Sheet-metal shops that feed presses and bending cells by robot change workpiece often. Each new panel wants its grip points in other places, at other heights and slopes. They need a modular vacuum suction cup gripper that a fitter sets up with hand tools, and that then keeps its setting. It works indoors, two shifts a day, at up to six picks a minute, on dry or oily sheet, some of it thin. It is a middle-priced product: cost matters, but a setting that slips costs the user more.

The robot side supplies the vacuum, hoses and valves. Between jobs the tool is set up on a stand.

| Subject | Target or limit |
|---|---|
| Yearly volume | 200 tools |
| Payload, safety factor 2 | 11 kg level sheet: lifted at 5 m/s²; moved sideways at 2.5 m/s² dry (friction 0.5) or 1 m/s² oiled (0.2) |
| Holding force | 330 N at -0.6 bar |
| Spread of grip points | at least 380 x 550 mm; the 380 side can be set down to 320 mm with nothing taken off |
| Uneven panels | 40 mm height difference between grip points; 20° slope at each |
| Force on the sheet while settling | at most 20 N at each grip point |
| Snagged cup | 700 N straight down where any one cup is attached; nothing yields or slips (the cup itself may be lost) |
| Size | 600 x 850 mm in plan; 350 mm from robot face to sheet |
| Mass | 14 kg, so that a 25 kg robot still carries the sheet |
| Robot face | ISO 9409-1-125-6-M10, tapped |
| Setting stand | same bolt holes, pin hole and centring recess, all through a 15 mm plate |
| Hose connection | G1/8 |

## Design

**What the sheet asks for**

Lifting 11 kg at 5 m/s² takes 11 × (9.81 + 5) = 163 N, so with a factor of two I need 326 N. The sideways cases come to the same sum: 2.5/0.5 and 1/0.2 both add 5 m/s² to gravity. The other hard case is the snag. 700 N at one cup, far from the robot's axis, tries to turn every joint that the fitter has set by hand. The first case sizes the cups, the second nearly everything above them.

Two large cups would let a sheet droop at its corners. Four cups near the corners support it. At -0.6 bar (0.06 N/mm²) a throat of 42 mm gives 1,385 × 0.06 = 83 N, or 332 N for four. A 36 mm throat would give only 244 N.

**A frame that can be set anywhere and stays there**

A plate with fixed cup positions is lightest, but each panel would need a new one. Square tube gives sliding only. Round tube in friction clamps gives sliding and turning from one joint, so I choose that. Two parallel main tubes would add about 1.3 kg of tube and 2.6 kg of saddles to my 12.6 kg estimate, which breaks the 14 kg limit. So there is one main tube, with four cross clamps and an arm on each.

The cups stand 216 mm from the tube, so a snag puts 700 × 0.216 = 151 Nm on a cross clamp. Two M10 screws at 30 Nm give about 15 kN each (torque over 0.2 d). At a friction of 0.17, on both sides of a 40 mm tube, that holds 0.17 × 2 × 30,000 × 0.020 = 204 Nm. A 30 mm tube would hold 153 Nm, with nothing in hand. So the tube is 40 x 6, of 6061-T6 and 770 mm long. Its stress is low: the farthest plunger is 90 mm beyond the saddle, which gives 63 Nm on 4,770 mm³, or 13 MPa, and the 151 Nm of twist adds 16 MPa of shear.

The arms are solid 25 mm bar. From plunger to the edge of the arm's cap is 203.5 mm, so the bending is 142 Nm on 1,534 mm³, or 93 MPa. A 16 mm bar would see over 350 MPa, more than 6061-T6 bears. The plunger hangs 47 mm to one side of the arm, which twists it with 33 Nm. The arm screws at 20 Nm hold about 85 Nm.

All caps stop 1.5 mm short of their seats, so that the screws load the tube and not the faces. Drawn stock varies by ±0.1 mm, so each seat opens in 20° tangent flanks that lead it in clear of the lips. In the cross clamp the two bars pass with 1.5 mm of metal between them, which keeps the axes only 34 mm apart.

Two saddles, 372 mm apart, carry the tube under a 20 mm adapter plate. Each is dowelled and held by four M10 screws. The robot face gets six counterbored holes, a centring ring for the 80 mm recess and a 10 mm pin. The tool's own M10 x 40 screws with nuts suit the stand; the robot's tapped holes need M10 x 25 screws instead.

**Slope**

Turning an arm leans its cup across the arm. Turning a clamp leans the cup along the arm, but also lifts it, so that slope needs a joint of its own. A plain hinge would do, but the fitter would then set each slope at two joints. A ball sets both directions with one screw: 28.5 mm, with a 14 mm stem, gripped in a split head. In a snag a plumb cup asks 33 Nm of it. But the cup is attached 176 mm below the ball, so at 20° the lever can grow from 47 to 104 mm, which asks 73 Nm. One M6 screw at 12 Nm pulls with 10 kN. The jaw hinges on the far side, so the ball feels 10 × 41.5/21 = 19.8 kN and holds 0.17 × 2 × 19,800 × 0.01425 = 96 Nm. At 7 Nm it would hold 56 Nm, and slip beyond about 11°. The screw is of grade 10.9, as 12 Nm is too much for an M6 of grade 8.8. The 5 mm hinge pin carries 9.8 kN of the 17.5 kN that it bears in double shear. The fillet at the stem's root meets the seat at a little over 20°.

Head and jaw stand under this load for good. Both are milled from 7075 bar overaged to T73, because stress corrosion can crack 7075 in the T6 state. The cross clamps and all caps are loaded for good too, but are still T6 in the model: they must change to T73, and their bending be worked out before release. The jaw is 9.5 mm thick under its screw and 10.7 mm over the ball; with 7 mm it would see about 375 MPa. I estimate 205 MPa, still to be tested, and the head with it. An M10 screw at 40 Nm pulls the head onto the arm's end. Friction there holds 0.17 × 20,000 × 0.0099 = 34 Nm, barely the twist of a snag with a plumb cup. At 20° the other 39 Nm would put 570 MPa of shear on a single 3 mm pin, so three of them back it up, 9.7 mm from the axis, at 190 MPa each.

**Height differences and a soft touch**

The bellows gives perhaps 20 mm, half of what uneven panels need. So each cup hangs on a spring plunger with 50 mm of stroke. The spring has 1 mm wire, a 15.5 mm mean diameter and 12 turns, which gives about 0.2 N/mm: 5 N out and 15 N in. With the weight of rod and cup the sheet feels about 17 N. The shear peaks at 640 MPa, 34% of the wire's 1,900 MPa, because it works at every pick.

A hose at the cup would dangle beside the spring. I make the rod hollow instead and let it slide right through its guide, with the hose port on top. The air then needs no sliding seal. The narrowest bore is 4.5 mm, in the stop head. Two bronze bushes, 63 mm apart between centres, guide the rod. The stop head lands on a polyurethane ring with 88 mm² of contact: 1 MPa at a cup's rated load, 8 MPa in a snag. The tightest steel section there, the stop head's thread relief, sees 700/18.3 = 38 MPa, on top of about 140 MPa from tightening at 4 Nm. On over-travel upward, a cone on the rod meets one in the sleeve.

The brass sleeve is threaded M18 x 1 and held between two thin nuts, which gives 7 mm down and 12 mm up for levelling.

**Making 200 a year**

That is 800 of most pieces and 1,600 tube caps, too few for die-casting tools when the seats need machining anyway. Frame and head parts are milled from aluminium, apart from the sawn tube and the turned arms and centring ring; the clamps, caps and swivel parts are 7075. Sleeves, barrels, rods, nuts, stop heads, feet and nipples are turned: nuts, stop heads and feet from hexagon bar, rods from stainless tube. Only the cup needs a mould: nitrile rubber, because the sheet is oily, vulcanised round its aluminium nipple. Bushes, screws, pins, lock washers and O-rings are bought.

**Assembly, hoses, service**

Ring and pin go into the plate, then the saddles, then the tube with its caps. Cross clamps follow, then each arm complete with head and ball holder. The guide is fixed in the holder. The rod, with foot, spring and washer, goes up from below, and the stop head is screwed on while a 5 mm key holds the rod. Cups come last. Saddle screws, head screws and barrels get thread locker, and the rod's ends a locking sealant. Tightening runs from the tube outward. A worn cup unscrews with two 22 mm spanners. The four hoses need slack for 50 mm of travel, and the rods are free to turn.

**Check against the brief**

- Holding force: not shown yet. The sum gives 332 N against 330, and a throat 0.2 mm under size already misses. The waist must be widened before the mould is cut, and the cups pull-tested.
- Payload: 11 kg with the sheet centred under the cups comes out only 2% above the factor of two, so it too depends on the wider waist. Sideways at 5 m/s² the limit drops to 8 kg dry or 4.5 kg oiled. A sheet turned upright must be lighter still.
- Spread: met, 432 x 622 mm. With all arms drawn in 70 mm it is 292 mm across.
- Height difference: met, 50 mm while settling. A plunger carries load only when it is fully out, so for a heavy uneven panel the fitter must also set the heights, by turning the clamps. Slope: met, 20° on the ball alone and more by turning the arm.
- Force on the sheet: about 17 N at full stroke by calculation; friction in the bushes comes on top, so the 20 N is to be tested.
- Thin sheet: ribs and inner supports in each cup back it; whether it still gets drawn in or marked is to be tested.
- Snag: not shown yet. By calculation no joint slips in this layout, but at 20° the cross clamp has too little in hand, and whether clamps and caps bear their bending is still to be worked out. With plumb cups the slip margins are 1.35 at the tube and 2.9 at the ball. At 20° the ball keeps 1.3, with 96 Nm against 73; its stem sees about 240 MPa and the plunger's rod about 250 MPa, where it thins above the lower bush; both bear twice that. The clamps have less in hand there: a cup leaning outward stands 216 + 60 = 276 mm from the tube and asks 193 of the cross clamp's 204 Nm, and one leaning across the arm asks 73 of the arm screws' 85 Nm. The cross clamp's 6% is too little, and with the arm set 16 mm further out it slips. Its screws need more torque, once the caps are shown to bear it. All these margins rest on an assumed friction of 0.17 and must be tested with oily parts, at 20° too.
- Size: met, 514 x 770 mm, and 316 mm from robot face to lips.
- Mass: about 12.6 kg by estimate; the first tool must be weighed.
- Robot face, stand and G1/8 ports: met, as long as wrist and stand stay within 145 mm of the axis; beyond that the saddle screws' heads stand 10 mm above the joint face. The buyer has still to confirm this for both; if either reaches farther, the heads must be sunk into the plate, with shorter screws.
- Duty: to be tested, spring and bushes first, and with them whether the clamps keep their setting.
- Price: not costed, so the middle price stays open until the pieces are quoted; the processes suit 200 a year.

I accept some trade-offs. In this layout a clamp slides only 8 mm toward its neighbour, or 11 mm toward a saddle; to pass either, its cap must be opened. The two cups of a pair are 22 mm out of line, because their clamps sit side by side. And there are no scales, so the fitter sets the cups on a sample sheet.

design.py (build123d, millimetres) builds the pieces and their assembly, and ends with product, the parts list, where each made piece names the folder of its shop programs. Its other words: bodies: what moves as one, the first standing still; joins: how the copies of a body hold; joints: a tree, each at 0 in the pose drawn; stops: copies that meet at the end of a range; springs: their two ends; order: each copy with the way it comes from, and how far; show: about six seconds of the product at work; stands: false if it is held, hung or bolted down; mounted: what a wall, door or bench holds; part_of: the larger machine; carries: the load of its use; yearly: how many are made in a year; spec: the ratings, loads, sizes and flows of such a product; drives: what moves each axis; tools: tool points with their payload. Part 1 of 2:

FILE: design.py
"""Modular vacuum gripper: adapter plate, main tube, four swivel arms, four spring plungers, four bellows cups."""
import math

from build123d import *


# Threads: major diameter, pitch, tap drill
M6, M10 = (6, 1, 5), (10, 1.5, 8.5)
M8X1, M10X1, M18X1 = (8, 1, 7), (10, 1, 9), (18, 1, 17)
G1_8, G3_8 = (9.73, 0.907, 8.8), (16.66, 1.337, 15.3)  # ISO 228 pipe threads
M6_CLEAR, M10_CLEAR = 6.6, 11
EDGE, LEAD_IN = 0.5, 0.3  # chamfers: on edges and hole mouths, and on small ones
DRILL_POINT = 140

# Main tube and its clamps
TUBE_D, TUBE_WALL, TUBE_L = 40, 6, 770
CLAMP_GAP = 1.5  # stays open between cap and seat, so that the screws load the tube
SPLIT = CLAMP_GAP / 2
# Seats are H8, and open in tangent flanks: tube and arms, drawn to +-0.1, are led in and bed clear of the lips
SEAT_FLARE, SEAT_EDGE = 20, 0.8  # the flanks' angle
TUBE_CAP_L, TUBE_CAP_T, TUBE_CAP_EAR, TUBE_CAP_ARCH, TUBE_SCREW_AT = 76, 30, 20, 32, 29.5
ARM_CAP_L, ARM_CAP_T, ARM_CAP_EAR, ARM_CAP_ARCH, ARM_SCREW_AT = 64, 25, 12.5, 22, 23
CAP_FILLET, CAP_SPOTFACE = 8, 17
LOCK_WASHER = (10.5, 16, 1.5)
CLAMP_INNER_Y, CLAMP_OUTER_Y = 275, 347
CLAMP_FOOT_W, CLAMP_SHOULDER, CLAMP_CORNER = 31, 21, 1
ARM_BELOW = 34  # tube axis to arm axis

# Saddles and adapter plate
SADDLE_Y, SADDLE_W, SADDLE_L, SADDLE_H = 186, 90, 92, 58
SADDLE_FOOT_H, SADDLE_RELIEF_R, SADDLE_CORNER = 22.5, 15, 1
SADDLE_CAP_AT = (SADDLE_L - TUBE_CAP_T) / 2
SADDLE_TAP_DEEP = 23
SADDLE_POCKET, SADDLE_POCKET_R = (36, 70, 30), 10  # lightening pocket under the plate
DOWEL_D, DOWEL_L, DOWEL_IN = 8, 20, 12
PRESS, SLIP = 0.02, 0.02  # a dowel's hole is reamed so much under or over
PLATE_L, PLATE_W, PLATE_T, PLATE_DISC_D, PLATE_WAIST_R, PLATE_CORNER = 472, 100, 20, 200, 25, 3
# Robot face to ISO 9409-1-125-6-M10: six M10 on the 125 circle, a spigot for the 80 H7 recess, a pin for the 10 H7 hole
FLANGE_PCD, FLANGE_BOLTS = 125, 6
FLANGE_PILOT_D, FLANGE_PIN_D, FLANGE_PIN_ANGLE = 80, 10, 90
FLANGE_CBORE_D, FLANGE_CBORE_DEEP, PASSAGE_D = 18, 11, 70
RING_IN, RING_OUT, RING_TIGHT = 6, 6, 0.05  # the centring ring is r6 in the plate and h7 above it
HOST_T = 15  # a stand's plate lies between plate and washers; a robot's tapped flange takes M10 x 25 screws and no nuts
FLANGE_WASHER, FLANGE_NUT_AF, FLANGE_NUT_H = (10.5, 20, 2), 16, 8.4

# Swivel arm; the head's sizes count from the ball's centre, x outward along the arm
ARM_D, ARM_L, ARM_END_EDGE, REACH = 25, 225, 1.5, 216
BALL_D, BALL_ABOVE, BALL_FLAT, STEM_D = 28.5, 24, 13.5, 14
HEAD_L, HEAD_T, HEAD_GAP, HEAD_EDGE = 54, 25, 3, 0.6
SEAT_W, SEAT_MOUTH_D = 17, 26
NECK_X, NECK_D, NECK_FILLET = -34, 24.8, 6
BODY_BOTTOM, BODY_STEP, BODY_END_R, RAMP_X, RAMP_DROP, RAMP_FILLET = -30.5, -5, 30, -14, 7.5, 12
HINGE_R, HINGE_PIN_D, HINGE_PIN_L, HINGE_ROOT_X, HINGE_FILLET = 6, 5, 24, 13.5, 5.5
HINGE_AT = (HEAD_L / 2 - HINGE_R, HEAD_GAP / 2)
HINGE_PLAY, TONGUE_T, FORK_W, FORK_TOP = 0.2, 12, 12.3, 8
JAW_TOP, JAW_END_R, JAW_SCREW_X, JAW_SCREW_SEAT, JAW_CBORE_D = 25, 20, -20.5, 11, 12.5
JAW_WASHER, JAW_TAP_DEEP, JAW_DRILL_DEEP = (6.4, 10, 1), 12.5, 14.5
HEAD_SCREW_SEAT, HEAD_CBORE_D, HEAD_SCREW_CLEAR = 12, 17, 10.5
PILOT_D, PILOT_L, PILOT_PLAY = 14, 4, 0.04
KEY_PIN_D, KEY_PIN_L, KEY_PIN_AT, KEY_PIN_IN = 3, 10, 9.7, 6
KEY_PINS = [(-KEY_PIN_AT, 0), (0, -KEY_PIN_AT), (0, KEY_PIN_AT)]  # in the arm's end; they keep the head from turning on it
ARM_TAP_DEEP, ARM_DRILL_DEEP = 26, 30
SWIVEL_TILT = 23

# Ball holder; y from the ball's centre toward the plunger
HOLDER_W, HOLDER_T, HOLDER_TOP, HOLDER_END = 34, 12, -10, 70
UPRIGHT_Y, UPRIGHT_T, UPRIGHT_R, UPRIGHT_SHOULDER, HEEL_R, STEM_FILLET = 21, 9, 11, -5, 10, 1.5
PLUNGER_AT, HOLDER_HOLE_D, STEP_FILLET = 47, 18.5, 2
CROSS_HOLE_D, CROSS_HOLE_AT = 5, 17  # to each side of the plunger

# Spring plunger
STROKE = 50
ROD_D, ROD_TOP_D, ROD_BORE, ROD_PLAY = 12, 10, 5, 0.05  # the thinner part runs inside the sleeve
ROD_CONE, ROD_FILLET = 30, 1.5  # half angle and root of the cone that ends the stroke
ROD_KEY_AF, ROD_KEY_DEEP, ROD_KEY_PILOT = 5, 7, (5.2, 10)  # a hexagon key holds the rod from below
ROD_THREAD_L, ROD_TAP_DEEP, ROD_DRILL_DEEP, ROD_MOUTH = 12, 12.5, 16.5, 0.1
BUSH_WALL, BUSH_L, BUSH_TIGHT = 1, 10, 0.04
SLEEVE_L, SLEEVE_ABOVE_BALL = 63, 2
SLEEVE_IN, SLEEVE_NOSE_D, SLEEVE_NOSE_L, SLEEVE_SEAT_DEEP, ROD_ROOM = 22, 16.7, 4, 17, 0.3
SLEEVE_AF, SLEEVE_FLAT_Z, SLEEVE_FLAT_L = 16, 42, 8  # spanner flats, which lie inside the holder
BARREL_D, BARREL_L, BARREL_AF, BARREL_HEX_H, BARREL_SEAM_D, BARREL_SEAM_W = 23, 48, 24, 8, 22.2, 0.9
BARREL_BORE, BARREL_TAP_DEEP = 12.8, 20
NUT_AF, NUT_H = 22, 5
SEAT_WASHER = (12.2, 18, 1)
# The damper lies with its whole width on the sleeve's end, 88 mm2: 1 MPa under a cup's rated load, 8 MPa under 700 N
DAMPER, DAMPER_GROOVE_D = (11.7, SLEEVE_NOSE_D, 3), 12  # stretched into a groove of the stop head's neck
STOP_AF, STOP_HEX_H = 16, 6
STOP_FACE_D, STOP_NECK_D, STOP_NECK_L, STOP_THREAD_L, STOP_AIR_D = 17.4, 12.4, 9, 11, 4.5
PORT_DEEP, PORT_DRILL_DEEP = 10.5, 12  # G1/8 hose port to ISO 1179-1: 8.5 of full thread and the tap's lead
FOOT_AF, FOOT_H, FOOT_CORNER_D = 22, 9, 24.4
FOOT_THREAD_L = 10
SEAL, SEAL_GROOVE_D, SEAL_GROOVE_W, SEAL_BORE_D = (14, 2), 14.2, 3.15, 17.4  # O-ring on the G3/8 stud
# The spring gives 5 N out and 15 N in. Its shear runs from 220 to 640 MPa, 34% of the wire's strength, which it bears at every pick unpeened
SPRING_D, SPRING_WIRE, SPRING_COILS, SPRING_BARE, SPRING_FREE = 16.5, 1, 12, 80, 120
FOOT_POCKET_D, FOOT_POCKET, BARREL_POCKET_D, BARREL_POCKET = 17.5, 6, 18.2, 8  # the spring's ends stand in pockets
SPRING_L = FOOT_POCKET + SPRING_BARE + BARREL_POCKET
RELIEF_W = 2  # thread reliefs

# Bellows cup; heights from the lip
NIPPLE_AF, NIPPLE_H, NIPPLE_COLLAR_D = 22, 12, 28
NIPPLE_GROOVE_D, NIPPLE_GROOVE_W, NIPPLE_GROOVES = 21.4, 0.7, (7, 9.2)
NIPPLE_COLLAR_T, NIPPLE_WAIST_D, NIPPLE_BOSS_D, NIPPLE_IN, NIPPLE_AIR_D = 1.5, 22, 14, 8, 8
ANCHOR_D, ANCHOR_UNDER, ANCHOR_T = 34, 4, 2  # the nipple's plate, buried in the rubber
ANCHOR_HOLES, ANCHOR_HOLE_D, ANCHOR_PCD = 8, 3, 28  # the rubber runs through them
NIPPLE_TAP_DEEP, NIPPLE_BORE_DEEP = 12, 15
CUP_H, CUP_NECK_D, CUP_NECK_Z, CUP_TURN = 40, 40, 34, 20
FOLD_D, FOLD_Z, WAIST_D, WAIST_Z = 64, 22.5, 44, 13.5
THROAT_R = 4.3  # rounds the waist's inside to a throat of 42
BEAD_D, BEAD_Z, LIP_D, LIP_T, CUP_WALL = 75, 6.3, 82, 2.2, 2.4
RIBS, RIB_W, RIB_H, RIB_FROM_D = 12, 2.4, 1.3, 51
SUPPORT_D, SUPPORT_W, SUPPORT_H, SUPPORT_GROOVES, SUPPORT_GROOVE_W = 28, 3, 6, 6, 3
OIL_GROOVES_D, OIL_GROOVE_R = (50, 58, 66), 0.6

# Heights above the lips, plungers fully out
FOOT_Z = CUP_H + NIPPLE_H
SPRING_Z = FOOT_Z + FOOT_H - FOOT_POCKET
BARREL_Z = FOOT_Z + FOOT_H + SPRING_BARE
WASHER_Z = BARREL_Z + BARREL_POCKET
SLEEVE_Z = BARREL_Z + BARREL_L - SLEEVE_IN
SLEEVE_TOP_Z = SLEEVE_Z + SLEEVE_L
STOP_Z = SLEEVE_TOP_Z + DAMPER[2]
BALL_Z = SLEEVE_TOP_Z - SLEEVE_ABOVE_BALL
ARM_Z = BALL_Z - BALL_ABOVE
TUBE_Z = ARM_Z + ARM_BELOW
PLATE_Z = TUBE_Z + SADDLE_H
ROD_L = STOP_Z - STOP_NECK_L - SPRING_Z  # between its end shoulders
ROD_STEP = SPRING_L + SEAT_WASHER[2] + BUSH_L  # where the cone begins
SLEEVE_STEP = SPRING_Z + ROD_STEP + STROKE - SLEEVE_Z

ON_FLOOR = (Align.CENTER, Align.CENTER, Align.MIN)
HANGING = (Align.CENTER, Align.CENTER, Align.MAX)
SADDLE_SCREWS = [(x, y) for y in (-SADDLE_CAP_AT, SADDLE_CAP_AT) for x in (-TUBE_SCREW_AT, TUBE_SCREW_AT)]
SADDLE_DOWELS = [(-TUBE_SCREW_AT, 0), (TUBE_SCREW_AT, 0)]
PLATE_SCREWS = [(x, y + at) for at in (-SADDLE_Y, SADDLE_Y) for x, y in SADDLE_SCREWS]
PLATE_DOWELS = [(x, y + at) for at in (-SADDLE_Y, SADDLE_Y) for x, y in SADDLE_DOWELS]


def polar(radius, angle):
    return radius * math.cos(math.radians(angle)), radius * math.sin(math.radians(angle))


FLANGE_HOLES = [polar(FLANGE_PCD / 2, 360 * k / FLANGE_BOLTS) for k in range(FLANGE_BOLTS)]
FLANGE_PIN = polar(FLANGE_PCD / 2, FLANGE_PIN_ANGLE)
ANCHOR_PLACES = [polar(ANCHOR_PCD / 2, 360 * k / ANCHOR_HOLES) for k in range(ANCHOR_HOLES)]
CROSS_HOLES = [(PLUNGER_AT + side * CROSS_HOLE_AT, HOLDER_TOP - HOLDER_T / 2) for side in (-1, 1)]


def tangent_point(point, centre, radius, side):
    """Where a line from the point touches the circle; side 1 passes it on the left."""
    dx, dy = point[0] - centre[0], point[1] - centre[1]
    x, y = polar(radius, math.degrees(math.atan2(dy, dx) - side * math.acos(radius / math.hypot(dx, dy))))
    return centre[0] + x, centre[1] + y


def near(vertices, *points):
    return [vertices.sort_by_distance((*p, 0))[0] for p in points]


def half_section(*points):
    """A closed outline of (diameter, z) points, to be revolved about z."""
    with BuildSketch(Plane.XZ) as section:
        with BuildLine():
            Polyline([(d / 2, z) for d, z in points], close=True)
        make_face()
    return section.sketch


def drilled(d, deep, thread=None, thread_deep=0, mouth=EDGE):
    """What a blind hole takes away under z = 0: chamfer, thread, bore and drill point."""
    wide = thread[0] if thread else d
    steps = [(wide, -thread_deep), (d, -thread_deep)] if thread else []
    point = d / 2 / math.tan(math.radians(DRILL_POINT / 2))
    with BuildPart() as hole:
        revolve(half_section((0, 0), (wide + 2 * mouth, 0), (wide, -mouth), *steps, (d, -deep), (0, -deep - point)), Axis.Z)
    return hole.part


def through(d, length, mouth=EDGE):
    """What a hole from z = 0 to -length takes away, with both mouths chamfered."""
    with BuildPart() as hole:
        revolve(half_section((0, 0), (d + 2 * mouth, 0), (d, -mouth), (d, mouth - length), (d + 2 * mouth, -length), (0, -length)), Axis.Z)
    return hole.part


def hexagon(across_flats):
    with BuildSketch() as outline:
        RegularPolygon(across_flats / 2, 6, major_radius=False)
    return outline.sketch


def hex_outside(across_flats, bottom, top, corner=None):
    """Turned outline of a hexagon, with its 30 degree chamfers, from the bottom up."""
    face, corner = across_flats - 0.4, corner or across_flats * 1.16
    rise = (corner - face) / 2 * math.tan(math.radians(30))
    return [(face, bottom), (corner, bottom + rise), (corner, top - rise), (face, top)]


# ---------------------------------------------------------------- frame

def plate_outline():
    with BuildSketch() as outline:
        Rectangle(PLATE_W, PLATE_L)
        chamfer(outline.vertices(), PLATE_CORNER)
        Circle(PLATE_DISC_D / 2)
        fillet([v for v in outline.vertices() if abs(abs(v.X) - PLATE_W / 2) < 0.01 and abs(v.Y) < PLATE_DISC_D / 2], PLATE_WAIST_R)
    return outline.sketch


def make_adapter_plate():
    with BuildPart() as plate:
        extrude(plate_outline(), PLATE_T)
        chamfer(plate.edges().group_by(Axis.Z)[0] + plate.edges().group_by(Axis.Z)[-1], EDGE)
        ring_seat = revolve(half_section((0, 0), (FLANGE_PILOT_D + 2 * EDGE, 0), (FLANGE_PILOT_D, -EDGE), (FLANGE_PILOT_D, -RING_IN), (0, -RING_IN)), Axis.Z, mode=Mode.PRIVATE)
        for hole, places in ((through(PASSAGE_D, PLATE_T), [(0, 0)]), (ring_seat, [(0, 0)]), (drilled(FLANGE_PIN_D - PRESS, DOWEL_IN + 2), [FLANGE_PIN]),
                             (through(M10_CLEAR, PLATE_T), FLANGE_HOLES + PLATE_SCREWS), (through(DOWEL_D + SLIP, PLATE_T), PLATE_DOWELS)):
            with Locations([(x, y, PLATE_T) for x, y in places]):
                add(hole, mode=Mode.SUBTRACT)
        with Locations(FLANGE_HOLES):
            Cylinder(FLANGE_CBORE_D / 2, FLANGE_CBORE_DEEP, align=ON_FLOOR, mode=Mode.SUBTRACT)
    return plate.part


def make_centring_ring():
    """Origin in the plate's face."""
    seat, spigot = FLANGE_PILOT_D + RING_TIGHT, FLANGE_PILOT_D - SLIP
    with BuildPart() as centring:
        revolve(half_section((PASSAGE_D, -RING_IN), (seat, -RING_IN), (seat, -EDGE), (spigot, 0), (spigot, RING_OUT), (PASSAGE_D, RING_OUT)), Axis.Z)
        chamfer(centring.edges().group_by(Axis.Z)[0] + centring.edges().group_by(Axis.Z)[-1], EDGE)
    return centring.part


def seat_outline(d):
    """A clamp's seat above its axis: the round, and a flank down to each lip."""
    x, y = polar(d / 2, SEAT_FLARE)
    lip = d / 2 / math.cos(math.radians(SEAT_FLARE))
    with BuildSketch() as outline:
        with BuildLine():
            ThreePointArc((x, y), (0, d / 2), (-x, y))
            Polyline((-x, y), (-lip, 0), (lip, 0), (x, y))
        make_face()
    return outline.sketch


def seat_ends(piece, seat, axis):
    """The edges in which a seat along the axis runs out."""
    return [e for e in piece.edges() if not e.geom_type == GeomType.LINE or abs((e % 0).dot(axis.direction)) < 0.99
            if all(seat.shell().distance_to(e @ t) < 1e-4 for t in (0.1, 0.5, 0.9))]


def saddle_outline(width):
    with BuildSketch() as outline:
        Rectangle(width, SADDLE_L)
        chamfer(outline.vertices(), SADDLE_CORNER)
    return outline.sketch


def saddle_pocket():
    with BuildSketch() as outline:
        RectangleRounded(*SADDLE_POCKET[:2], SADDLE_POCKET_R)
    return outline.sketch


def make_saddle():
    """Origin on the tube's axis."""
    slope = (SADDLE_W - TUBE_CAP_L) / 2
    side = [(TUBE_CAP_L / 2, SADDLE_FOOT_H), (SADDLE_W / 2, SADDLE_FOOT_H + slope), (SADDLE_W / 2, SADDLE_H)]
    with BuildPart() as saddle:
        extrude(saddle_outline(SADDLE_W).moved(Pos(0, 0, SADDLE_FOOT_H)), SADDLE_H - SADDLE_FOOT_H)
        chamfer(saddle.edges().group_by(Axis.Z)[-1], EDGE)
        with BuildSketch(Plane.XZ):
            with BuildLine():
                Polyline(side + [(-x, z) for x, z in side[::-1]], close=True)
            make_face()
        extrude(amount=SADDLE_L, both=True, mode=Mode.INTERSECT)
        extrude(saddle_outline(TUBE_CAP_L).moved(Pos(0, 0, SPLIT)), SADDLE_FOOT_H - SPLIT)
        seat = extrude(Plane.XZ * seat_outline(TUBE_D), SADDLE_L, both=True, mode=Mode.SUBTRACT)
        chamfer(seat_ends(saddle, seat, Axis.Y), SEAT_EDGE)
        Cylinder(SADDLE_RELIEF_R, SADDLE_W, rotation=(0, 90, 0), mode=Mode.SUBTRACT)
        extrude(saddle_pocket().moved(Pos(0, 0, SADDLE_H)), -SADDLE_POCKET[2], mode=Mode.SUBTRACT)
        tapped = drilled(M10[2], SADDLE_H / 2 + 1, M10, SADDLE_TAP_DEEP)
        with Locations(Pos(0, 0, SADDLE_H), Pos(0, 0, SPLIT) * Rot(180, 0, 0)), Locations(SADDLE_SCREWS):
            add(tapped, mode=Mode.SUBTRACT)
        dowel_hole = drilled(DOWEL_D - PRESS, DOWEL_IN + 2)
        with Locations(Pos(0, 0, SADDLE_H)), Locations(SADDLE_DOWELS):
            add(dowel_hole, mode=Mode.SUBTRACT)
    return saddle.part


def cap_outline(seat_d, length, ear, arch):
    seat = seat_outline(seat_d)
    with BuildSketch() as outline:
        Circle(arch)
        Rectangle(length, 2 * ear)
        root = math.sqrt(arch ** 2 - ear ** 2)
        fillet(near(outline.vertices(), (-root, ear), (root, ear)), CAP_FILLET)
        add(seat, mode=Mode.SUBTRACT)
        with Locations((0, SPLIT)):
            Rectangle(2 * length, length, align=(Align.CENTER, Align.MAX), mode=Mode.SUBTRACT)
    return outline.sketch


def cap(seat_d, length, thick, ear, arch, screw_at):
    """Origin on the seat's axis, which is y; the arch is up."""
    with BuildPart() as piece:
        extrude(Plane.XZ * cap_outline(seat_d, length, ear, arch), thick / 2, both=True)
        chamfer(piece.edges().group_by(Axis.Y)[0] + piece.edges().group_by(Axis.Y)[-1], EDGE)
        with Locations((-screw_at, 0, ear), (screw_at, 0, ear)):
            Cylinder(CAP_SPOTFACE / 2, arch, align=ON_FLOOR, mode=Mode.SUBTRACT)
            Hole(M10_CLEAR / 2)
    return piece.part


def make_tube_cap():
    return cap(TUBE_D, TUBE_CAP_L, TUBE_CAP_T, TUBE_CAP_EAR, TUBE_CAP_ARCH, TUBE_SCREW_AT)


def make_arm_cap():
    return cap(ARM_D, ARM_CAP_L, ARM_CAP_T, ARM_CAP_EAR, ARM_CAP_ARCH, ARM_SCREW_AT)


def make_main_tube():
    with BuildPart() as tube:
        Cylinder(TUBE_D / 2, TUBE_L)
        Hole(TUBE_D / 2 - TUBE_WALL)
        chamfer(tube.edges().filter_by(GeomType.CIRCLE), EDGE)
    return tube.part


def cross_clamp_outline():
    with BuildSketch() as outline:
        corners = [(TUBE_CAP_L / 2, TUBE_CAP_T / 2), (CLAMP_FOOT_W / 2, ARM_CAP_L / 2)]
        half = corners + [(-x, y) for x, y in corners[::-1]]
        Polygon(half + [(-x, -y) for x, y in half], align=None)
        chamfer(outline.vertices(), CLAMP_CORNER)
    return outline.sketch


def make_cross_clamp():
    """Origin on the tube's axis (y); the arm's seat runs along x below it."""
    top, bottom = -SPLIT, SPLIT - ARM_BELOW
    with BuildPart() as clamp:
        extrude(cross_clamp_outline().moved(Pos(0, 0, bottom)), top - bottom)
        for plane, narrow, wide, face, other in ((Plane.YZ, TUBE_CAP_T, ARM_CAP_L, top, bottom), (Plane.XZ, CLAMP_FOOT_W, TUBE_CAP_L, bottom, top)):
            with BuildSketch(plane):
                with BuildLine():
                    side = [(narrow / 2, face), (wide / 2, -CLAMP_SHOULDER), (wide / 2, other)]
                    Polyline(side + [(-u, z) for u, z in side[::-1]], close=True)
                make_face()
            extrude(amount=TUBE_CAP_L, both=True, mode=Mode.INTERSECT)
        for place, d, axis in ((Rot(-90, 0, 0), TUBE_D, Axis.Y), (Pos(0, 0, -ARM_BELOW) * Plane.YZ.location, ARM_D, Axis.X)):
            seat = extrude(place * seat_outline(d), TUBE_CAP_L, both=True, mode=Mode.SUBTRACT)
            chamfer(seat_ends(clamp, seat, axis), SEAT_EDGE)
        tapped = drilled(M10[0], ARM_BELOW)
        with Locations(*[Pos(s * TUBE_SCREW_AT, 0, top) for s in (-1, 1)], *[Pos(0, s * ARM_SCREW_AT, bottom) * Rot(180, 0, 0) for s in (-1, 1)]):
            add(tapped, mode=Mode.SUBTRACT)
    return clamp.part


# ---------------------------------------------------------------- swivel arm

def make_arm():
    """Along z, the shoulder for the swivel head at z = 0."""
    pilot = PILOT_D - PILOT_PLAY
    with BuildPart() as arm:
        Cylinder(ARM_D / 2, ARM_L, align=HANGING)
        chamfer(arm.edges().group_by(Axis.Z)[0], ARM_END_EDGE)
        chamfer(arm.edges().group_by(Axis.Z)[-1], EDGE)
        Cylinder(pilot / 2, PILOT_L, align=ON_FLOOR)
        chamfer(arm.edges().group_by(Axis.Z)[-1], EDGE)
        tapped, pin_hole = drilled(M10[2], ARM_DRILL_DEEP, M10, ARM_TAP_DEEP, LEAD_IN), drilled(KEY_PIN_D - PRESS, KEY_PIN_IN + 1, mouth=LEAD_IN)
        with Locations((0, 0, PILOT_L)):
            add(tapped, mode=Mode.SUBTRACT)
        with Locations(KEY_PINS):
            add(pin_hole, mode=Mode.SUBTRACT)
    return arm.part


SEAT_THROAT_D = 2 * math.sqrt((BALL_D / 2) ** 2 - (SEAT_W / 2) ** 2)


def ball_seat():
    """The room for the ball: a spherical band, flared to both faces for the stem."""
    with BuildPart() as seat:
        with BuildSketch():
            with BuildLine():
                ThreePointArc((SEAT_THROAT_D / 2, -SEAT_W / 2), (BALL_D / 2, 0), (SEAT_THROAT_D / 2, SEAT_W / 2))
                Polyline((SEAT_THROAT_D / 2, SEAT_W / 2), (SEAT_MOUTH_D / 2, HEAD_T / 2), (0, HEAD_T / 2),
                         (0, -HEAD_T / 2), (SEAT_MOUTH_D / 2, -HEAD_T / 2), (SEAT_THROAT_D / 2, -SEAT_W / 2))
            make_face()
        revolve(axis=Axis.Y)
    return seat.part


def swivel_body_outline():
    face, end = -HEAD_GAP / 2, HEAD_L / 2
    heel = (end - BODY_END_R + math.sqrt(BODY_END_R ** 2 - (BODY_BOTTOM - BODY_STEP) ** 2), BODY_BOTTOM)
    tongue = tangent_point((HINGE_ROOT_X, face), HINGE_AT, HINGE_R, 1)
    with BuildSketch() as outline:
        with BuildLine():
            Polyline(heel, (RAMP_X, BODY_BOTTOM), (NECK_X, BODY_BOTTOM - RAMP_DROP), (NECK_X, face), (HINGE_ROOT_X, face), tongue)
            RadiusArc(tongue, (end, HINGE_AT[1]), HINGE_R)
            Line((end, HINGE_AT[1]), (end, BODY_STEP))
            RadiusArc((end, BODY_STEP), heel, BODY_END_R)
        make_face()
        fillet(near(outline.vertices(), (HINGE_ROOT_X, face)), HINGE_FILLET)
        fillet(near(outline.vertices(), (RAMP_X, BODY_BOTTOM)), RAMP_FILLET)
    return outline.sketch


def make_swivel_body():
    """Origin at the ball's centre; the arm comes from -x."""
    arm_axis = Axis((0, 0, -BALL_ABOVE), (1, 0, 0))
    arm_end = Plane((NECK_X, 0, -BALL_ABOVE), x_dir=(0, 0, 1), z_dir=(-1, 0, 0))
    with BuildPart() as body:
        extrude(Plane.XZ * swivel_body_outline(), HEAD_T / 2, both=True)
        chamfer(body.edges().group_by(Axis.Y)[0] + body.edges().group_by(Axis.Y)[-1], HEAD_EDGE)
        with BuildSketch(Plane.YZ):  # the arm's round runs on under the head
            with Locations((0, -BALL_ABOVE)):
                Circle(HEAD_T / 2)
                Rectangle(HEAD_T, HEAD_L, align=(Align.CENTER, Align.MIN))
        extrude(amount=HEAD_L, both=True, mode=Mode.INTERSECT)
        with BuildSketch(Plane.XZ) as neck:
            with Locations((-HEAD_L / 2, NECK_D / 2 - BALL_ABOVE)):
                Rectangle(HEAD_T, HEAD_L, align=(Align.MAX, Align.MIN))
            fillet(neck.vertices().group_by(Axis.X)[-1].sort_by(Axis.Y)[0], NECK_FILLET)
        revolve(axis=arm_axis, mode=Mode.SUBTRACT)
        for side in (-1, 1):  # room for the jaw's fork
            with Locations((0, side * (TONGUE_T + HEAD_T) / 2, BODY_STEP)):
                Box(HEAD_L, HEAD_T, HEAD_T, align=(Align.MIN, Align.CENTER, Align.MIN), mode=Mode.SUBTRACT)
        add(ball_seat(), mode=Mode.SUBTRACT)
        with Locations((HINGE_AT[0], 0, HINGE_AT[1])):
            Cylinder((HINGE_PIN_D + HINGE_PLAY) / 2, HEAD_T, rotation=(90, 0, 0), mode=Mode.SUBTRACT)
        with Locations(Plane((HEAD_SCREW_SEAT, 0, -BALL_ABOVE), z_dir=(1, 0, 0))):
            Cylinder(HEAD_CBORE_D / 2, HEAD_T, align=ON_FLOOR, mode=Mode.SUBTRACT)
            Cylinder(HEAD_SCREW_CLEAR / 2, HEAD_L, align=HANGING, mode=Mode.SUBTRACT)
        deep = PILOT_L + EDGE
        revolve(arm_end * half_section((0, 0), (PILOT_D + 2 * EDGE, 0), (PILOT_D, -EDGE), (PILOT_D, -deep), (0, -deep)), arm_axis, mode=Mode.SUBTRACT)
        pin_hole, tapped = drilled(KEY_PIN_D + SLIP, KEY_PIN_L - KEY_PIN_IN + 1, mouth=LEAD_IN), drilled(M6[2], JAW_DRILL_DEEP, M6, JAW_TAP_DEEP)
        with Locations(arm_end), Locations([(-x, y) for x, y in KEY_PINS]):
            add(pin_hole, mode=Mode.SUBTRACT)
        with Locations((JAW_SCREW_X, 0, -HEAD_GAP / 2)):
            add(tapped, mode=Mode.SUBTRACT)
    return body.part


def swivel_jaw_outline():
    face, end = HEAD_GAP / 2, HEAD_L / 2
    shoulder = JAW_TOP - face
    ear = tangent_point((HINGE_ROOT_X, face), HINGE_AT, HINGE_R, -1)
    with BuildSketch() as outline:
        with BuildLine():
            Polyline((-end, face), (HINGE_ROOT_X, face), ear)
            RadiusArc(ear, (end, face), -HINGE_R)
            RadiusArc((end, face), (end - shoulder, JAW_TOP), -shoulder)
            Line((end - shoulder, JAW_TOP), (JAW_END_R - end, JAW_TOP))
            RadiusArc((JAW_END_R - end, JAW_TOP), (-end, JAW_TOP - JAW_END_R), -JAW_END_R)
            Line((-end, JAW_TOP - JAW_END_R), (-end, face))
        make_face()
        fillet(near(outline.vertices(), (HINGE_ROOT_X, face)), HINGE_FILLET)
    return outline.sketch


def make_swivel_jaw():
    """Origin at the ball's centre."""
    with BuildPart() as jaw:
        extrude(Plane.XZ * swivel_jaw_outline(), HEAD_T / 2, both=True)
        chamfer(jaw.edges().group_by(Axis.Y)[0] + jaw.edges().group_by(Axis.Y)[-1], HEAD_EDGE)
        with Locations((0, 0, FORK_TOP)):
            Box(HEAD_L, FORK_W, HEAD_T, align=(Align.MIN, Align.CENTER, Align.MAX), mode=Mode.SUBTRACT)
        add(ball_seat(), mode=Mode.SUBTRACT)
        pin_hole = through(HINGE_PIN_D, HEAD_T, LEAD_IN)
        with Locations(Pos(HINGE_AT[0], -HEAD_T / 2, HINGE_AT[1]) * Rot(90, 0, 0)):
            add(pin_hole, mode=Mode.SUBTRACT)
        with Locations((JAW_SCREW_X, 0, JAW_SCREW_SEAT)):
            Cylinder(JAW_CBORE_D / 2, JAW_TOP, align=ON_FLOOR, mode=Mode.SUBTRACT)
            Hole(M6_CLEAR / 2)
    return jaw.part


def holder_gable():
    """The holder seen along the stem."""
    shoulder, bottom = (HOLDER_W / 2, UPRIGHT_SHOULDER), HOLDER_TOP - HOLDER_T
    x, z = tangent_point(shoulder, (0, 0), UPRIGHT_R, -1)
    with BuildSketch() as outline:
        with BuildLine():
            Polyline((-x, z), (-shoulder[0], shoulder[1]), (-shoulder[0], bottom), (shoulder[0], bottom), shoulder, (x, z))
            ThreePointArc((x, z), (0, UPRIGHT_R), (-x, z))
        make_face()
    return outline.sketch


def make_ball_holder():
    """Origin at the ball's centre, the stem along y."""
    flat = math.sqrt((BALL_D / 2) ** 2 - BALL_FLAT ** 2)
    root = math.sqrt(BALL_D ** 2 - STEM_D ** 2) / 2
    with BuildPart() as holder:
        extrude(Plane.XZ.offset(-HOLDER_END) * holder_gable(), HOLDER_END - UPRIGHT_Y, dir=(0, -1, 0))
        with Locations((0, UPRIGHT_Y + UPRIGHT_T, HOLDER_TOP)):
            Box(2 * HOLDER_W, HOLDER_END, HOLDER_W, align=(Align.CENTER, Align.MIN, Align.MIN), mode=Mode.SUBTRACT)
        fillet(holder.edges().filter_by(Axis.X).group_by(Axis.Z)[0].sort_by(Axis.Y)[0], HEEL_R)
        fillet(holder.edges().filter_by(Axis.X).sort_by_distance((0, UPRIGHT_Y + UPRIGHT_T, HOLDER_TOP))[0], STEP_FILLET)
        with Locations([(0, y, z) for y, z in CROSS_HOLES]):
            Cylinder(CROSS_HOLE_D / 2, HOLDER_W, rotation=(0, 90, 0), mode=Mode.SUBTRACT)
        with BuildSketch() as ball:
            with BuildLine():
                ThreePointArc((flat, -BALL_FLAT), (BALL_D / 2, 0), (STEM_D / 2, root))
                Polyline((STEM_D / 2, root), (STEM_D / 2, UPRIGHT_Y), (UPRIGHT_R - 1, UPRIGHT_Y), (UPRIGHT_R - 1, UPRIGHT_Y + 1),
                         (0, UPRIGHT_Y + 1), (0, -BALL_FLAT), (flat, -BALL_FLAT))
            make_face()
            fillet(near(ball.vertices(), (STEM_D / 2, root), (STEM_D / 2, UPRIGHT_Y)), STEM_FILLET)
        revolve(axis=Axis.Y)
        hole = through(HOLDER_HOLE_D, HOLDER_T, LEAD_IN)
        with Locations((0, PLUNGER_AT, HOLDER_TOP)):
            add(hole, mode=Mode.SUBTRACT)
    return holder.part


# ---------------------------------------------------------------- spring plunger

def on_cone(d, start):
    """The point at diameter d of the stop cone, which leaves the rod's thick part at height start."""
    return d, start + (ROD_D - ROD_PLAY - d) / 2 / math.tan(math.radians(ROD_CONE))


def sleeve_top_bore():
    """From the top down: room for the stop head's neck, and the upper bush's seat."""
    mouth, seat, floor = STOP_NECK_D + ROD_ROOM, ROD_TOP_D + 2 * BUSH_WALL, SLEEVE_L - SLEEVE_SEAT_DEEP
    return [(mouth + 2 * ROD_MOUTH, SLEEVE_L), (mouth, SLEEVE_L - ROD_MOUTH), (mouth, floor + BUSH_L + EDGE), (seat, floor + BUSH_L), (seat, floor)]


def make_guide_sleeve():
    """Threaded M18 x 1 all along; its nose stands on the barrel's floor. A cone in the bore ends the stroke."""
    lower, upper, lead = ROD_D + ROD_ROOM, ROD_TOP_D + ROD_ROOM, (M18X1[0] - SLEEVE_NOSE_D) / 2
    with BuildPart() as sleeve:
        revolve(half_section((lower, 0), (SLEEVE_NOSE_D, 0), (SLEEVE_NOSE_D, SLEEVE_NOSE_L), (M18X1[0], SLEEVE_NOSE_L + lead),
                             (M18X1[0], SLEEVE_L - lead), (SLEEVE_NOSE_D, SLEEVE_L), *sleeve_top_bore(),
                             (upper, SLEEVE_L - SLEEVE_SEAT_DEEP), on_cone(upper, SLEEVE_STEP), on_cone(lower, SLEEVE_STEP)), Axis.Z)
        with Locations((0, -SLEEVE_AF, SLEEVE_FLAT_Z), (0, SLEEVE_AF, SLEEVE_FLAT_Z)):
            Box(M18X1[0], SLEEVE_AF, SLEEVE_FLAT_L, align=ON_FLOOR, mode=Mode.SUBTRACT)
    return sleeve.part


def barrel_lower_bore():
    """From the bottom up: the pocket for spring and washer, and the lower bush's seat."""
    seat, floor = ROD_D + 2 * BUSH_WALL, BARREL_POCKET + SEAT_WASHER[2]
    return [(BARREL_POCKET_D + 2 * EDGE, 0), (BARREL_POCKET_D, EDGE), (BARREL_POCKET_D, floor), (seat + 2 * EDGE, floor), (seat, floor + EDGE), (seat, floor + BUSH_L)]


def make_barrel():
    hex_from, bore = BARREL_L - BARREL_HEX_H, barrel_lower_bore()
    seam = [(BARREL_D, hex_from - BARREL_SEAM_W), (BARREL_SEAM_D, hex_from - BARREL_SEAM_W), (BARREL_SEAM_D, hex_from)]
    with BuildPart() as barrel:
        revolve(half_section((BARREL_D - 2 * EDGE, 0), (BARREL_D, EDGE), *seam, *hex_outside(BARREL_AF, hex_from, BARREL_L),
                             (M18X1[0] + 2 * EDGE, BARREL_L), (M18X1[0], BARREL_L - EDGE), (M18X1[0], BARREL_L - BARREL_TAP_DEEP),
                             (M18X1[2], BARREL_L - BARREL_TAP_DEEP), (M18X1[2], BARREL_L - SLEEVE_IN), (BARREL_BORE, BARREL_L - SLEEVE_IN),
                             (BARREL_BORE, bore[-1][1]), *bore[::-1]), Axis.Z)
        extrude(hexagon(BARREL_AF), BARREL_L, mode=Mode.INTERSECT)
    return barrel.part


def hex_nut(d, across_flats, height, mouth):
    with BuildPart() as nut:
        revolve(half_section((0, 0), *hex_outside(across_flats, 0, height), (0, height)), Axis.Z)
        extrude(hexagon(across_flats), height, mode=Mode.INTERSECT)
        hole = through(d, height, mouth)
        with Locations((0, 0, height)):
            add(hole, mode=Mode.SUBTRACT)
    return nut.part


def make_thin_nut():
    return hex_nut(M18X1[0], NUT_AF, NUT_H, LEAD_IN)


def stud(thread, shoulder, length, relief_d=None, relief_w=RELIEF_W):
    """Turned outline of a thread that hangs under a shoulder, from its tip up."""
    d, pitch, _ = thread
    lead = round(0.7 * pitch, 1)
    relief_d = relief_d or d - 2 * lead
    return [(d - 2 * lead, shoulder - length), (d, shoulder - length + lead), (d, shoulder - relief_w), (relief_d, shoulder - relief_w), (relief_d, shoulder)]


def make_rod():
    """Hard-drawn tube, proof stress 500 MPa; the vacuum passes through it. Origin at the shoulder that the foot is screwed against."""
    lower, upper, tip = ROD_D - ROD_PLAY, ROD_TOP_D - ROD_PLAY, -ROD_THREAD_L
    root = on_cone(upper, ROD_STEP)
    with BuildPart() as rod:
        revolve(half_section((ROD_BORE, tip), *stud(M10X1, 0, ROD_THREAD_L), (lower, 0), (lower, ROD_STEP), root,
                             (upper, ROD_L - LEAD_IN), (upper - 2 * LEAD_IN, ROD_L), (ROD_BORE, ROD_L)), Axis.Z)
        fillet(rod.edges().filter_by(GeomType.CIRCLE).sort_by_distance((upper / 2, 0, root[1]))[0], ROD_FILLET)
        tapped, pilot = drilled(M8X1[2], ROD_DRILL_DEEP, M8X1, ROD_TAP_DEEP, ROD_MOUTH), drilled(*ROD_KEY_PILOT, mouth=EDGE)
        with Locations((0, 0, ROD_L)):
            add(tapped, mode=Mode.SUBTRACT)
        with Locations(Pos(0, 0, tip) * Rot(180, 0, 0)):
            add(pilot, mode=Mode.SUBTRACT)
        extrude(hexagon(ROD_KEY_AF).moved(Pos(0, 0, tip)), ROD_KEY_DEEP, mode=Mode.SUBTRACT)
    return rod.part


def stop_hexagon():
    """Turned outline from the bottom up; the underside stays flat over the damper."""
    _, (corner, _), *top = hex_outside(STOP_AF, 0, STOP_HEX_H)
    return [(STOP_FACE_D, 0), (corner, LEAD_IN), *top]


def make_stop_head():
    """Carries the hanging load, and the G1/8 port for the hose. Origin under the hexagon."""
    tip, groove = -STOP_NECK_L - STOP_THREAD_L, -DAMPER[2]
    with BuildPart() as head:
        revolve(half_section((STOP_AIR_D, tip), *stud(M8X1, -STOP_NECK_L, STOP_THREAD_L), (STOP_NECK_D - 2 * EDGE, -STOP_NECK_L), (STOP_NECK_D, EDGE - STOP_NECK_L),
                             (STOP_NECK_D, groove), (DAMPER_GROOVE_D, groove), (DAMPER_GROOVE_D, 0), *stop_hexagon(), (STOP_AIR_D, STOP_HEX_H)), Axis.Z)
        extrude(hexagon(STOP_AF), -tip, both=True, mode=Mode.INTERSECT)
        port = drilled(G1_8[2], PORT_DRILL_DEEP, G1_8, PORT_DEEP, LEAD_IN)
        with Locations((0, 0, STOP_HEX_H)):
            add(port, mode=Mode.SUBTRACT)
    return head.part


FOOT_OUTSIDE = hex_outside(FOOT_AF, 0, FOOT_H, FOOT_CORNER_D)
FOOT_FLOOR = FOOT_H - FOOT_POCKET
FOOT_INSIDE = [(FOOT_POCKET_D + 2 * EDGE, FOOT_H), (FOOT_POCKET_D, FOOT_H - EDGE), (FOOT_POCKET_D, FOOT_FLOOR), (M10X1[0] + 2 * LEAD_IN, FOOT_FLOOR)]


def make_foot():
    """Seats the spring in a pocket, is tapped through for the rod, and carries the cup on a G3/8 stud. Origin under the hexagon."""
    with BuildPart() as foot:
        revolve(half_section((M10X1[0], -FOOT_THREAD_L), *stud(G3_8, 0, FOOT_THREAD_L, SEAL_GROOVE_D, SEAL_GROOVE_W), *FOOT_OUTSIDE, *FOOT_INSIDE,
                             (M10X1[0], FOOT_FLOOR - LEAD_IN)), Axis.Z)
        extrude(hexagon(FOOT_AF), FOOT_THREAD_L, both=True, mode=Mode.INTERSECT)
    return foot.part


def ring(bore, outside, height):
    with BuildPart() as piece:
        Cylinder(outside / 2, height, align=ON_FLOOR)
        Hole(bore / 2)
    return piece.part


def make_damper_ring():
    return ring(*DAMPER)


def make_spring():
    return ring(SPRING_D - 2 * SPRING_WIRE, SPRING_D, SPRING_L)


# ---------------------------------------------------------------- bellows cup

def nipple_anchor():
    """The part of the nipple that lies in the rubber: collar, waist, a plate with holes, and a boss."""
    under = -ANCHOR_UNDER - ANCHOR_T
    with BuildPart() as anchor:
        revolve(half_section((0, -NIPPLE_IN), (NIPPLE_BOSS_D, -NIPPLE_IN), (NIPPLE_BOSS_D, under), (ANCHOR_D, under), (ANCHOR_D, -ANCHOR_UNDER),
                             (NIPPLE_WAIST_D, -ANCHOR_UNDER), (NIPPLE_WAIST_D, -NIPPLE_COLLAR_T), (NIPPLE_COLLAR_D, -NIPPLE_COLLAR_T), (NIPPLE_COLLAR_D, 0), (0, 0)), Axis.Z)
        with Locations([(x, y, under) for x, y in ANCHOR_PLACES]):
            Cylinder(ANCHOR_HOLE_D / 2, ANCHOR_T, align=ON_FLOOR, mode=Mode.SUBTRACT)
    return anchor.part


def make_nipple():
    """G3/8 inside. Origin on the collar's top, which is flush with the rubber."""
    anchor = nipple_anchor()
    with BuildPart() as nipple:
        add(anchor)
        extrude(hexagon(NIPPLE_AF), NIPPLE_H)
        revolve(half_section(*hex_outside(NIPPLE_AF, 0, NIPPLE_H)[2:], (NIPPLE_COLLAR_D, NIPPLE_H)), Axis.Z, mode=Mode.SUBTRACT)
        groove = ring(NIPPLE_GROOVE_D, NIPPLE_COLLAR_D, NIPPLE_GROOVE_W)
        with Locations([(0, 0, z) for z in NIPPLE_GROOVES]):
            add(groove, mode=Mode.SUBTRACT)
        top, seal = NIPPLE_H, NIPPLE_H - SEAL_GROOVE_W
        revolve(half_section((0, top), (SEAL_BORE_D + 2 * EDGE, top), (SEAL_BORE_D, top - EDGE), (SEAL_BORE_D, seal), (G3_8[0], seal), (G3_8[0], top - NIPPLE_TAP_DEEP),
                             (G3_8[2], top - NIPPLE_TAP_DEEP), (G3_8[2], top - NIPPLE_BORE_DEEP), (0, top - NIPPLE_BORE_DEEP)), Axis.Z, mode=Mode.SUBTRACT)
        Hole(NIPPLE_AIR_D / 2)
    return nipple.part


def make_cup():
    """One and a half folds, vulcanised round and through the nipple's plate. Origin on its top face."""
    lip_plane, anchor = Plane.XZ.shift_origin((0, 0, -CUP_H)), nipple_anchor()
    neck, fold, waist, bead, lip = (d / 2 for d in (CUP_NECK_D, FOLD_D, WAIST_D, BEAD_D, LIP_D))
    across, roof = CUP_WALL * math.sqrt(2), CUP_H - NIPPLE_IN
    under_from, under_to = (waist - 4.3, WAIST_Z - 0.8), (bead - 2, BEAD_Z - 2.2)
    with BuildPart() as cup:
        with BuildSketch(lip_plane) as wall:
            with BuildLine():
                Polyline((0, roof), (0, CUP_H), (neck, CUP_H), (neck, CUP_NECK_Z), (fold, FOLD_Z), (waist, WAIST_Z), (bead, BEAD_Z),
                         (bead + 0.8, BEAD_Z - 2.3), (lip, LIP_T), (lip, 0), (lip - 1.2, 0), under_to, under_from,
                         (fold - across, FOLD_Z), (neck - 1.3, roof), close=True)
            make_face()
            fillet(near(wall.vertices(), (neck, CUP_H), (neck, CUP_NECK_Z), (fold, FOLD_Z), (waist, WAIST_Z), (bead, BEAD_Z), (lip, LIP_T),
                        (fold - across, FOLD_Z)), 1.2)
            fillet(near(wall.vertices(), under_from), THROAT_R)
            slope = (under_to[1] - under_from[1]) / (under_to[0] - under_from[0])
            with Locations([(d / 2, under_from[1] + slope * (d / 2 - under_from[0])) for d in OIL_GROOVES_D]):
                Circle(OIL_GROOVE_R, mode=Mode.SUBTRACT)
        revolve(axis=Axis.Z)
        add(anchor, mode=Mode.SUBTRACT)
        with BuildSketch(Plane.XY.offset(-NIPPLE_IN)):  # inner supports keep thin sheet from being drawn in
            Circle(SUPPORT_D / 2)
            Circle(SUPPORT_D / 2 - SUPPORT_W, mode=Mode.SUBTRACT)
            with PolarLocations(SUPPORT_D / 2, SUPPORT_GROOVES):
                Rectangle(3 * SUPPORT_W, SUPPORT_GROOVE_W, mode=Mode.SUBTRACT)
        extrude(amount=-SUPPORT_H)
        fall = (BEAD_Z - WAIST_Z) / (bead - waist)
        inner, outer = [(r, WAIST_Z + fall * (r - waist)) for r in (RIB_FROM_D / 2, bead - 1)]
        with BuildPart(mode=Mode.PRIVATE) as rib:
            with BuildSketch(lip_plane):
                with BuildLine():
                    Polyline((inner[0], inner[1] - 0.5), (outer[0], outer[1] - 0.5), (outer[0] - 0.6, outer[1] + RIB_H + 0.3), (inner[0] + 0.6, inner[1] + RIB_H - 0.3), close=True)
                make_face()
            extrude(amount=RIB_W / 2, both=True)
            fillet(rib.edges().sort_by(SortBy.LENGTH)[-4:].sort_by(Axis.Z)[-2:], 0.8)
        with PolarLocations(0, RIBS):
            add(rib.part)
    return cup.part


# ---------------------------------------------------------------- bought

def socket_screw(d, length):
    """ISO 4762."""
    head_d, key = {6: (10, 5), 10: (16, 8)}[d]
    with BuildPart() as screw:
        Cylinder(head_d / 2, d, align=ON_FLOOR)
        chamfer(screw.edges().group_by(Axis.Z)[-1], 0.09 * d)
        Cylinder(d / 2, length, align=HANGING)
        chamfer(screw.edges().group_by(Axis.Z)[0], 0.6)
        extrude(hexagon(key).moved(Pos(0, 0, d)), -0.55 * d, mode=Mode.SUBTRACT)
    return screw.part


def dowel(d, length):
    """ISO 2338."""
    with BuildPart() as pin:
        Cylinder(d / 2, length, align=ON_FLOOR)
        chamfer(pin.edges().filter_by(GeomType.CIRCLE), d / 10)
    return pin.part


def spring_pin():
    """ISO 8752, as fitted."""
    with BuildPart() as pin:
        Cylinder((HINGE_PIN_D + 0.04) / 2, HINGE_PIN_L)
        chamfer(pin.edges().filter_by(GeomType.CIRCLE), LEAD_IN)
        Hole(HINGE_PIN_D / 2 - 1)
        Box(HINGE_PIN_D, 0.5, HINGE_PIN_L, align=(Align.MIN, Align.CENTER, Align.CENTER), mode=Mode.SUBTRACT)
    return pin.part


def bush(bore):
    with BuildPart() as piece:
        Cylinder((bore + BUSH_TIGHT) / 2 + BUSH_WALL, BUSH_L, align=ON_FLOOR)
        Hole(bore / 2)
        chamfer(piece.edges().filter_by(GeomType.CIRCLE), LEAD_IN)
    return piece.part


def o_ring(bore, cord):
    with BuildPart() as piece:
        Torus((bore + cord) / 2, cord / 2)
    return piece.part


# ---------------------------------------------------------------- places

# Each station: the side that its arm points to, and its place on the tube
STATIONS = [(1, -CLAMP_OUTER_Y), (-1, -CLAMP_INNER_Y), (1, CLAMP_INNER_Y), (-1, CLAMP_OUTER_Y)]
SADDLES = [Pos(0, y, TUBE_Z) for y in (-SADDLE_Y, SADDLE_Y)]
CLAMPS = [Pos(0, y, TUBE_Z) for _, y in STATIONS]
TUBE_CAPS = CLAMPS + [at * Pos(0, y, 0) * Rot(180, 0, 0) for at in SADDLES for y in (-SADDLE_CAP_AT, SADDLE_CAP_AT)]
ARM_CAPS = [Pos(0, y, ARM_Z) * Rot(0, 0, 90 * side) * Rot(180, 0, 0) for side, y in STATIONS]
HEADS = [Pos(side * REACH, y, BALL_Z) * Rot(0, 0, 90 - 90 * side) for side, y in STATIONS]
ARM_ENDS = [at * Pos(NECK_X, 0, -BALL_ABOVE) * Rot(0, 90, 0) for at in HEADS]
PLUNGERS = [at * Pos(0, PLUNGER_AT, -BALL_Z) for at in HEADS]


def ears(caps, screw_at, ear, lift=0):
    return [at * Pos(screw_at, 0, ear + lift) for at in caps]


def on_plungers(z, turn=0):
    return [at * Pos(0, 0, z) * Rot(0, 0, turn) for at in PLUNGERS]

if __name__ == "__main__":
    washer_t, holder_z = LOCK_WASHER[2], BALL_Z + HOLDER_TOP
    bolts = [Pos(x, y, PLATE_Z) for x, y in FLANGE_HOLES]
    saddle, tube_cap, arm_cap, cross_clamp = make_saddle(), make_tube_cap(), make_arm_cap(), make_cross_clamp()
    arm, swivel_body, swivel_jaw, ball_holder = make_arm(), make_swivel_body(), make_swivel_jaw(), make_ball_holder()
    sleeve, barrel, thin_nut, rod, stop_head = make_guide_sleeve(), make_barrel(), make_thin_nut(), make_rod(), make_stop_head()
    foot, damper, spring, nipple, cup = make_foot(), make_damper_ring(), make_spring(), make_nipple(), make_cup()
    m10x40, m10x25, m10x65, m6x25 = (socket_screw(*size) for size in ((10, 40), (10, 25), (10, 65), (6, 25)))
    lock_washer, jaw_washer, flange_washer = ring(*LOCK_WASHER), ring(*JAW_WASHER), ring(*FLANGE_WASHER)
    flange_nut = hex_nut(M10[0], FLANGE_NUT_AF, FLANGE_NUT_H, LEAD_IN)
    saddle_dowel, key_pin, hinge_pin = dowel(DOWEL_D, DOWEL_L), dowel(KEY_PIN_D, KEY_PIN_L), spring_pin()
    lower_bush, upper_bush, seat_washer, seal = bush(ROD_D), bush(ROD_TOP_D), ring(*SEAT_WASHER), o_ring(*SEAL)
    assembly = Compound(children=[
        Pos(0, 0, PLATE_Z) * make_adapter_plate(),  # Adapter plate-1
        Pos(0, 0, PLATE_Z + PLATE_T) * make_centring_ring(),  # Centring ring-1
        Pos(*FLANGE_PIN, PLATE_Z + PLATE_T - DOWEL_IN) * dowel(FLANGE_PIN_D, DOWEL_L),  # Flange pin-1
        *[at * Pos(0, 0, FLANGE_CBORE_DEEP) * Rot(180, 0, 0) * m10x40 for at in bolts],  # Flange screw
        *[at * Pos(0, 0, PLATE_T + HOST_T) * flange_washer for at in bolts],  # Flange washer
        *[at * Pos(0, 0, PLATE_T + HOST_T + FLANGE_WASHER[2]) * flange_nut for at in bolts],  # Flange nut
        *[at * saddle for at in SADDLES],  # Saddle
        *[Pos(x, y, PLATE_Z - DOWEL_IN) * saddle_dowel for x, y in PLATE_DOWELS],  # Saddle dowel
        *[Pos(x, y, PLATE_Z + PLATE_T) * m10x40 for x, y in PLATE_SCREWS],  # Saddle screw
        Pos(0, 0, TUBE_Z) * Rot(90, 0, 0) * make_main_tube(),  # Main tube-1
        *[at * cross_clamp for at in CLAMPS],  # Cross clamp
        *[at * tube_cap for at in TUBE_CAPS],  # Tube cap
        *[at * m10x40 for at in ears(TUBE_CAPS, -TUBE_SCREW_AT, TUBE_CAP_EAR, washer_t)],  # Bright tube screw
        *[at * m10x40 for at in ears(TUBE_CAPS, TUBE_SCREW_AT, TUBE_CAP_EAR, washer_t)],  # Black tube screw
        *[at * arm_cap for at in ARM_CAPS],  # Arm cap
        *[at * m10x25 for at in ears(ARM_CAPS, -ARM_SCREW_AT, ARM_CAP_EAR, washer_t)],  # Bright arm screw
        *[at * m10x25 for at in ears(ARM_CAPS, ARM_SCREW_AT, ARM_CAP_EAR, washer_t)],  # Black arm screw
        *[at * lock_washer for at in ears(TUBE_CAPS, -TUBE_SCREW_AT, TUBE_CAP_EAR) + ears(ARM_CAPS, -ARM_SCREW_AT, ARM_CAP_EAR)],  # Bright lock washer
        *[at * lock_washer for at in ears(TUBE_CAPS, TUBE_SCREW_AT, TUBE_CAP_EAR) + ears(ARM_CAPS, ARM_SCREW_AT, ARM_CAP_EAR)],  # Black lock washer
        *[at * arm for at in ARM_ENDS],  # Arm
        *[at * Pos(x, y, -KEY_PIN_IN) * key_pin for at in ARM_ENDS for x, y in KEY_PINS],  # Key pin
        *[at * swivel_body for at in HEADS],  # Swivel body
        *[at * Pos(HEAD_SCREW_SEAT, 0, -BALL_ABOVE) * Rot(0, 90, 0) * m10x65 for at in HEADS],  # Head screw
        *[at * swivel_jaw for at in HEADS],  # Swivel jaw
        *[at * Pos(HINGE_AT[0], 0, HINGE_AT[1]) * Rot(90, 0, 0) * hinge_pin for at in HEADS],  # Hinge pin
        *[at * Pos(JAW_SCREW_X, 0, JAW_SCREW_SEAT) * jaw_washer for at in HEADS],  # Jaw washer
        *[at * Pos(JAW_SCREW_X, 0, JAW_SCREW_SEAT + JAW_WASHER[2]) * m6x25 for at in HEADS],  # Jaw screw
        *[at * ball_holder for at in HEADS],  # Ball holder
        *[at * sleeve for at in on_plungers(SLEEVE_Z)],  # Guide sleeve
        *[at * thin_nut for at in on_plungers(holder_z) + on_plungers(holder_z - HOLDER_T - NUT_H)],  # Thin nut
        *[at * barrel for at in on_plungers(BARREL_Z, 15)],  # Barrel
        *[at * upper_bush for at in on_plungers(SLEEVE_TOP_Z - SLEEVE_SEAT_DEEP)],  # Upper bush
        *[at * lower_bush for at in on_plungers(WASHER_Z + SEAT_WASHER[2])],  # Lower bush
        *[at * seat_washer for at in on_plungers(WASHER_Z)],  # Seat washer
        *[at * rod for at in on_plungers(SPRING_Z)],  # Rod
        *[at * damper for at in on_plungers(SLEEVE_TOP_Z)],  # Damper ring
        *[at * stop_head for at in on_plungers(STOP_Z, 10)],  # Stop head
        *[at * spring for at in on_plungers(SPRING_Z)],  # Spring
        *[at * foot for at in on_plungers(FOOT_Z, 25)],  # Foot
        *[at * seal for at in on_plungers(FOOT_Z - SEAL_GROOVE_W / 2)],  # Cup seal
        *[at * nipple for at in on_plungers(CUP_H, CUP_TURN)],  # Nipple
        *[at * cup for at in on_plungers(CUP_H, CUP_TURN)],  # Cup
    ])


# ---------------------------------------------------------------- product

def made(name, material, finish, **more):
    return {name: {"folder": name.lower().replace(" ", "_"), "material": material, "finish": finish, **more}}


def thread(size, male, start, end):
    return {"male": male, "d": size[0], "pitch": size[1], "from": [0, 0, start], "to": [0, 0, end]}


def copies(name, numbers):
    return [f"{name}-{n}" for n in numbers]


def turns(travel, size):
    return 360 * travel / size[1]


def put(names, way, travel):
    return {"put": names, "from": list(way), "travel": travel}


# At -0.6 bar each cup lifts 83 N on the area of its 42 throat. Hoses, ejector and valves belong to the robot.
# With a safety factor of 2, a level sheet of 11 kg may be lifted at 5 m/s2, and moved sideways at 2.5 m/s2 dry (friction 0.5) or 1 m/s2 oiled (0.2).
# Sideways at 5 m/s2 the limit is 8 kg dry or 4.5 kg oiled; turned upright and moved gently (2 m/s2), 6.5 kg dry or 2.5 kg oiled.
# Tightening, N m: head screws and flange screws 40, tube screws 30, saddle screws 25, arm screws 20, thin nuts and barrels 15, jaw screws (grade 10.9) 12, feet and stop heads 4.
VACUUM_BAR, HOLDING_N, PAYLOAD_KG, PLUNGER_N = -0.6, 330, 11, 700
UP, DOWN, FOUR, SIX = (0, 0, 1), (0, 0, -1), range(1, 5), range(1, FLANGE_BOLTS + 1)
GREY, BLACK = "#7d8590 anodised aluminium", "#1c1b1d anodised aluminium"
pieces = {
    **made("Adapter plate", "aluminium 6061-T6", GREY),
    **made("Centring ring", "aluminium 6061-T6", GREY),
    **made("Saddle", "aluminium 6061-T6", GREY),
    **made("Main tube", "aluminium 6061-T6", "aluminium"),
    **made("Tube cap", "aluminium 7075-T6", BLACK),
    **made("Cross clamp", "aluminium 7075-T6", GREY),
    **made("Arm cap", "aluminium 7075-T6", BLACK),
    **made("Arm", "aluminium 6061-T6", "#a4a8b2 anodised aluminium"),
    **made("Swivel body", "aluminium 7075-T73", GREY),
    **made("Swivel jaw", "aluminium 7075-T73", GREY),
    **made("Ball holder", "aluminium 7075-T6", "aluminium"),
    **made("Guide sleeve", "brass C360", "brass", threads=[thread(M18X1, True, SLEEVE_NOSE_L, SLEEVE_L)]),
    **made("Barrel", "aluminium 6061-T6", "aluminium", threads=[thread(M18X1, False, BARREL_L, BARREL_L - BARREL_TAP_DEEP)]),
    **made("Thin nut", "free-cutting steel 11SMnPb30", "zinc steel", threads=[thread(M18X1, False, 0, NUT_H)]),
    **made("Rod", "stainless steel 304", "stainless steel", threads=[thread(M10X1, True, -RELIEF_W, -ROD_THREAD_L), thread(M8X1, False, ROD_L, ROD_L - ROD_TAP_DEEP)]),
    **made("Stop head", "free-cutting steel 11SMnPb30", "zinc steel",
           threads=[thread(M8X1, True, -STOP_NECK_L - RELIEF_W, -STOP_NECK_L - STOP_THREAD_L), thread(G1_8, False, STOP_HEX_H, STOP_HEX_H - PORT_DEEP)]),
    **made("Foot", "free-cutting steel 11SMnPb30", "nickel",
           threads=[thread(G3_8, True, -SEAL_GROOVE_W, -FOOT_THREAD_L), thread(M10X1, False, FOOT_FLOOR, -FOOT_THREAD_L)]),
    **made("Damper ring", "TPU", "#d4b160 plastic"),
    **made("Spring", "stainless steel 304", "stainless steel"),
    **made("Nipple", "aluminium 6061-T6", "aluminium", threads=[thread(G3_8, False, NIPPLE_H - SEAL_GROOVE_W, NIPPLE_H - NIPPLE_TAP_DEEP)]),
    **made("Cup", "rubber NBR", "#2443cf rubber"),
    "Flange screw": {"bought": "ISO4762 M10x40", "finish": "zinc steel", "hosted": True},
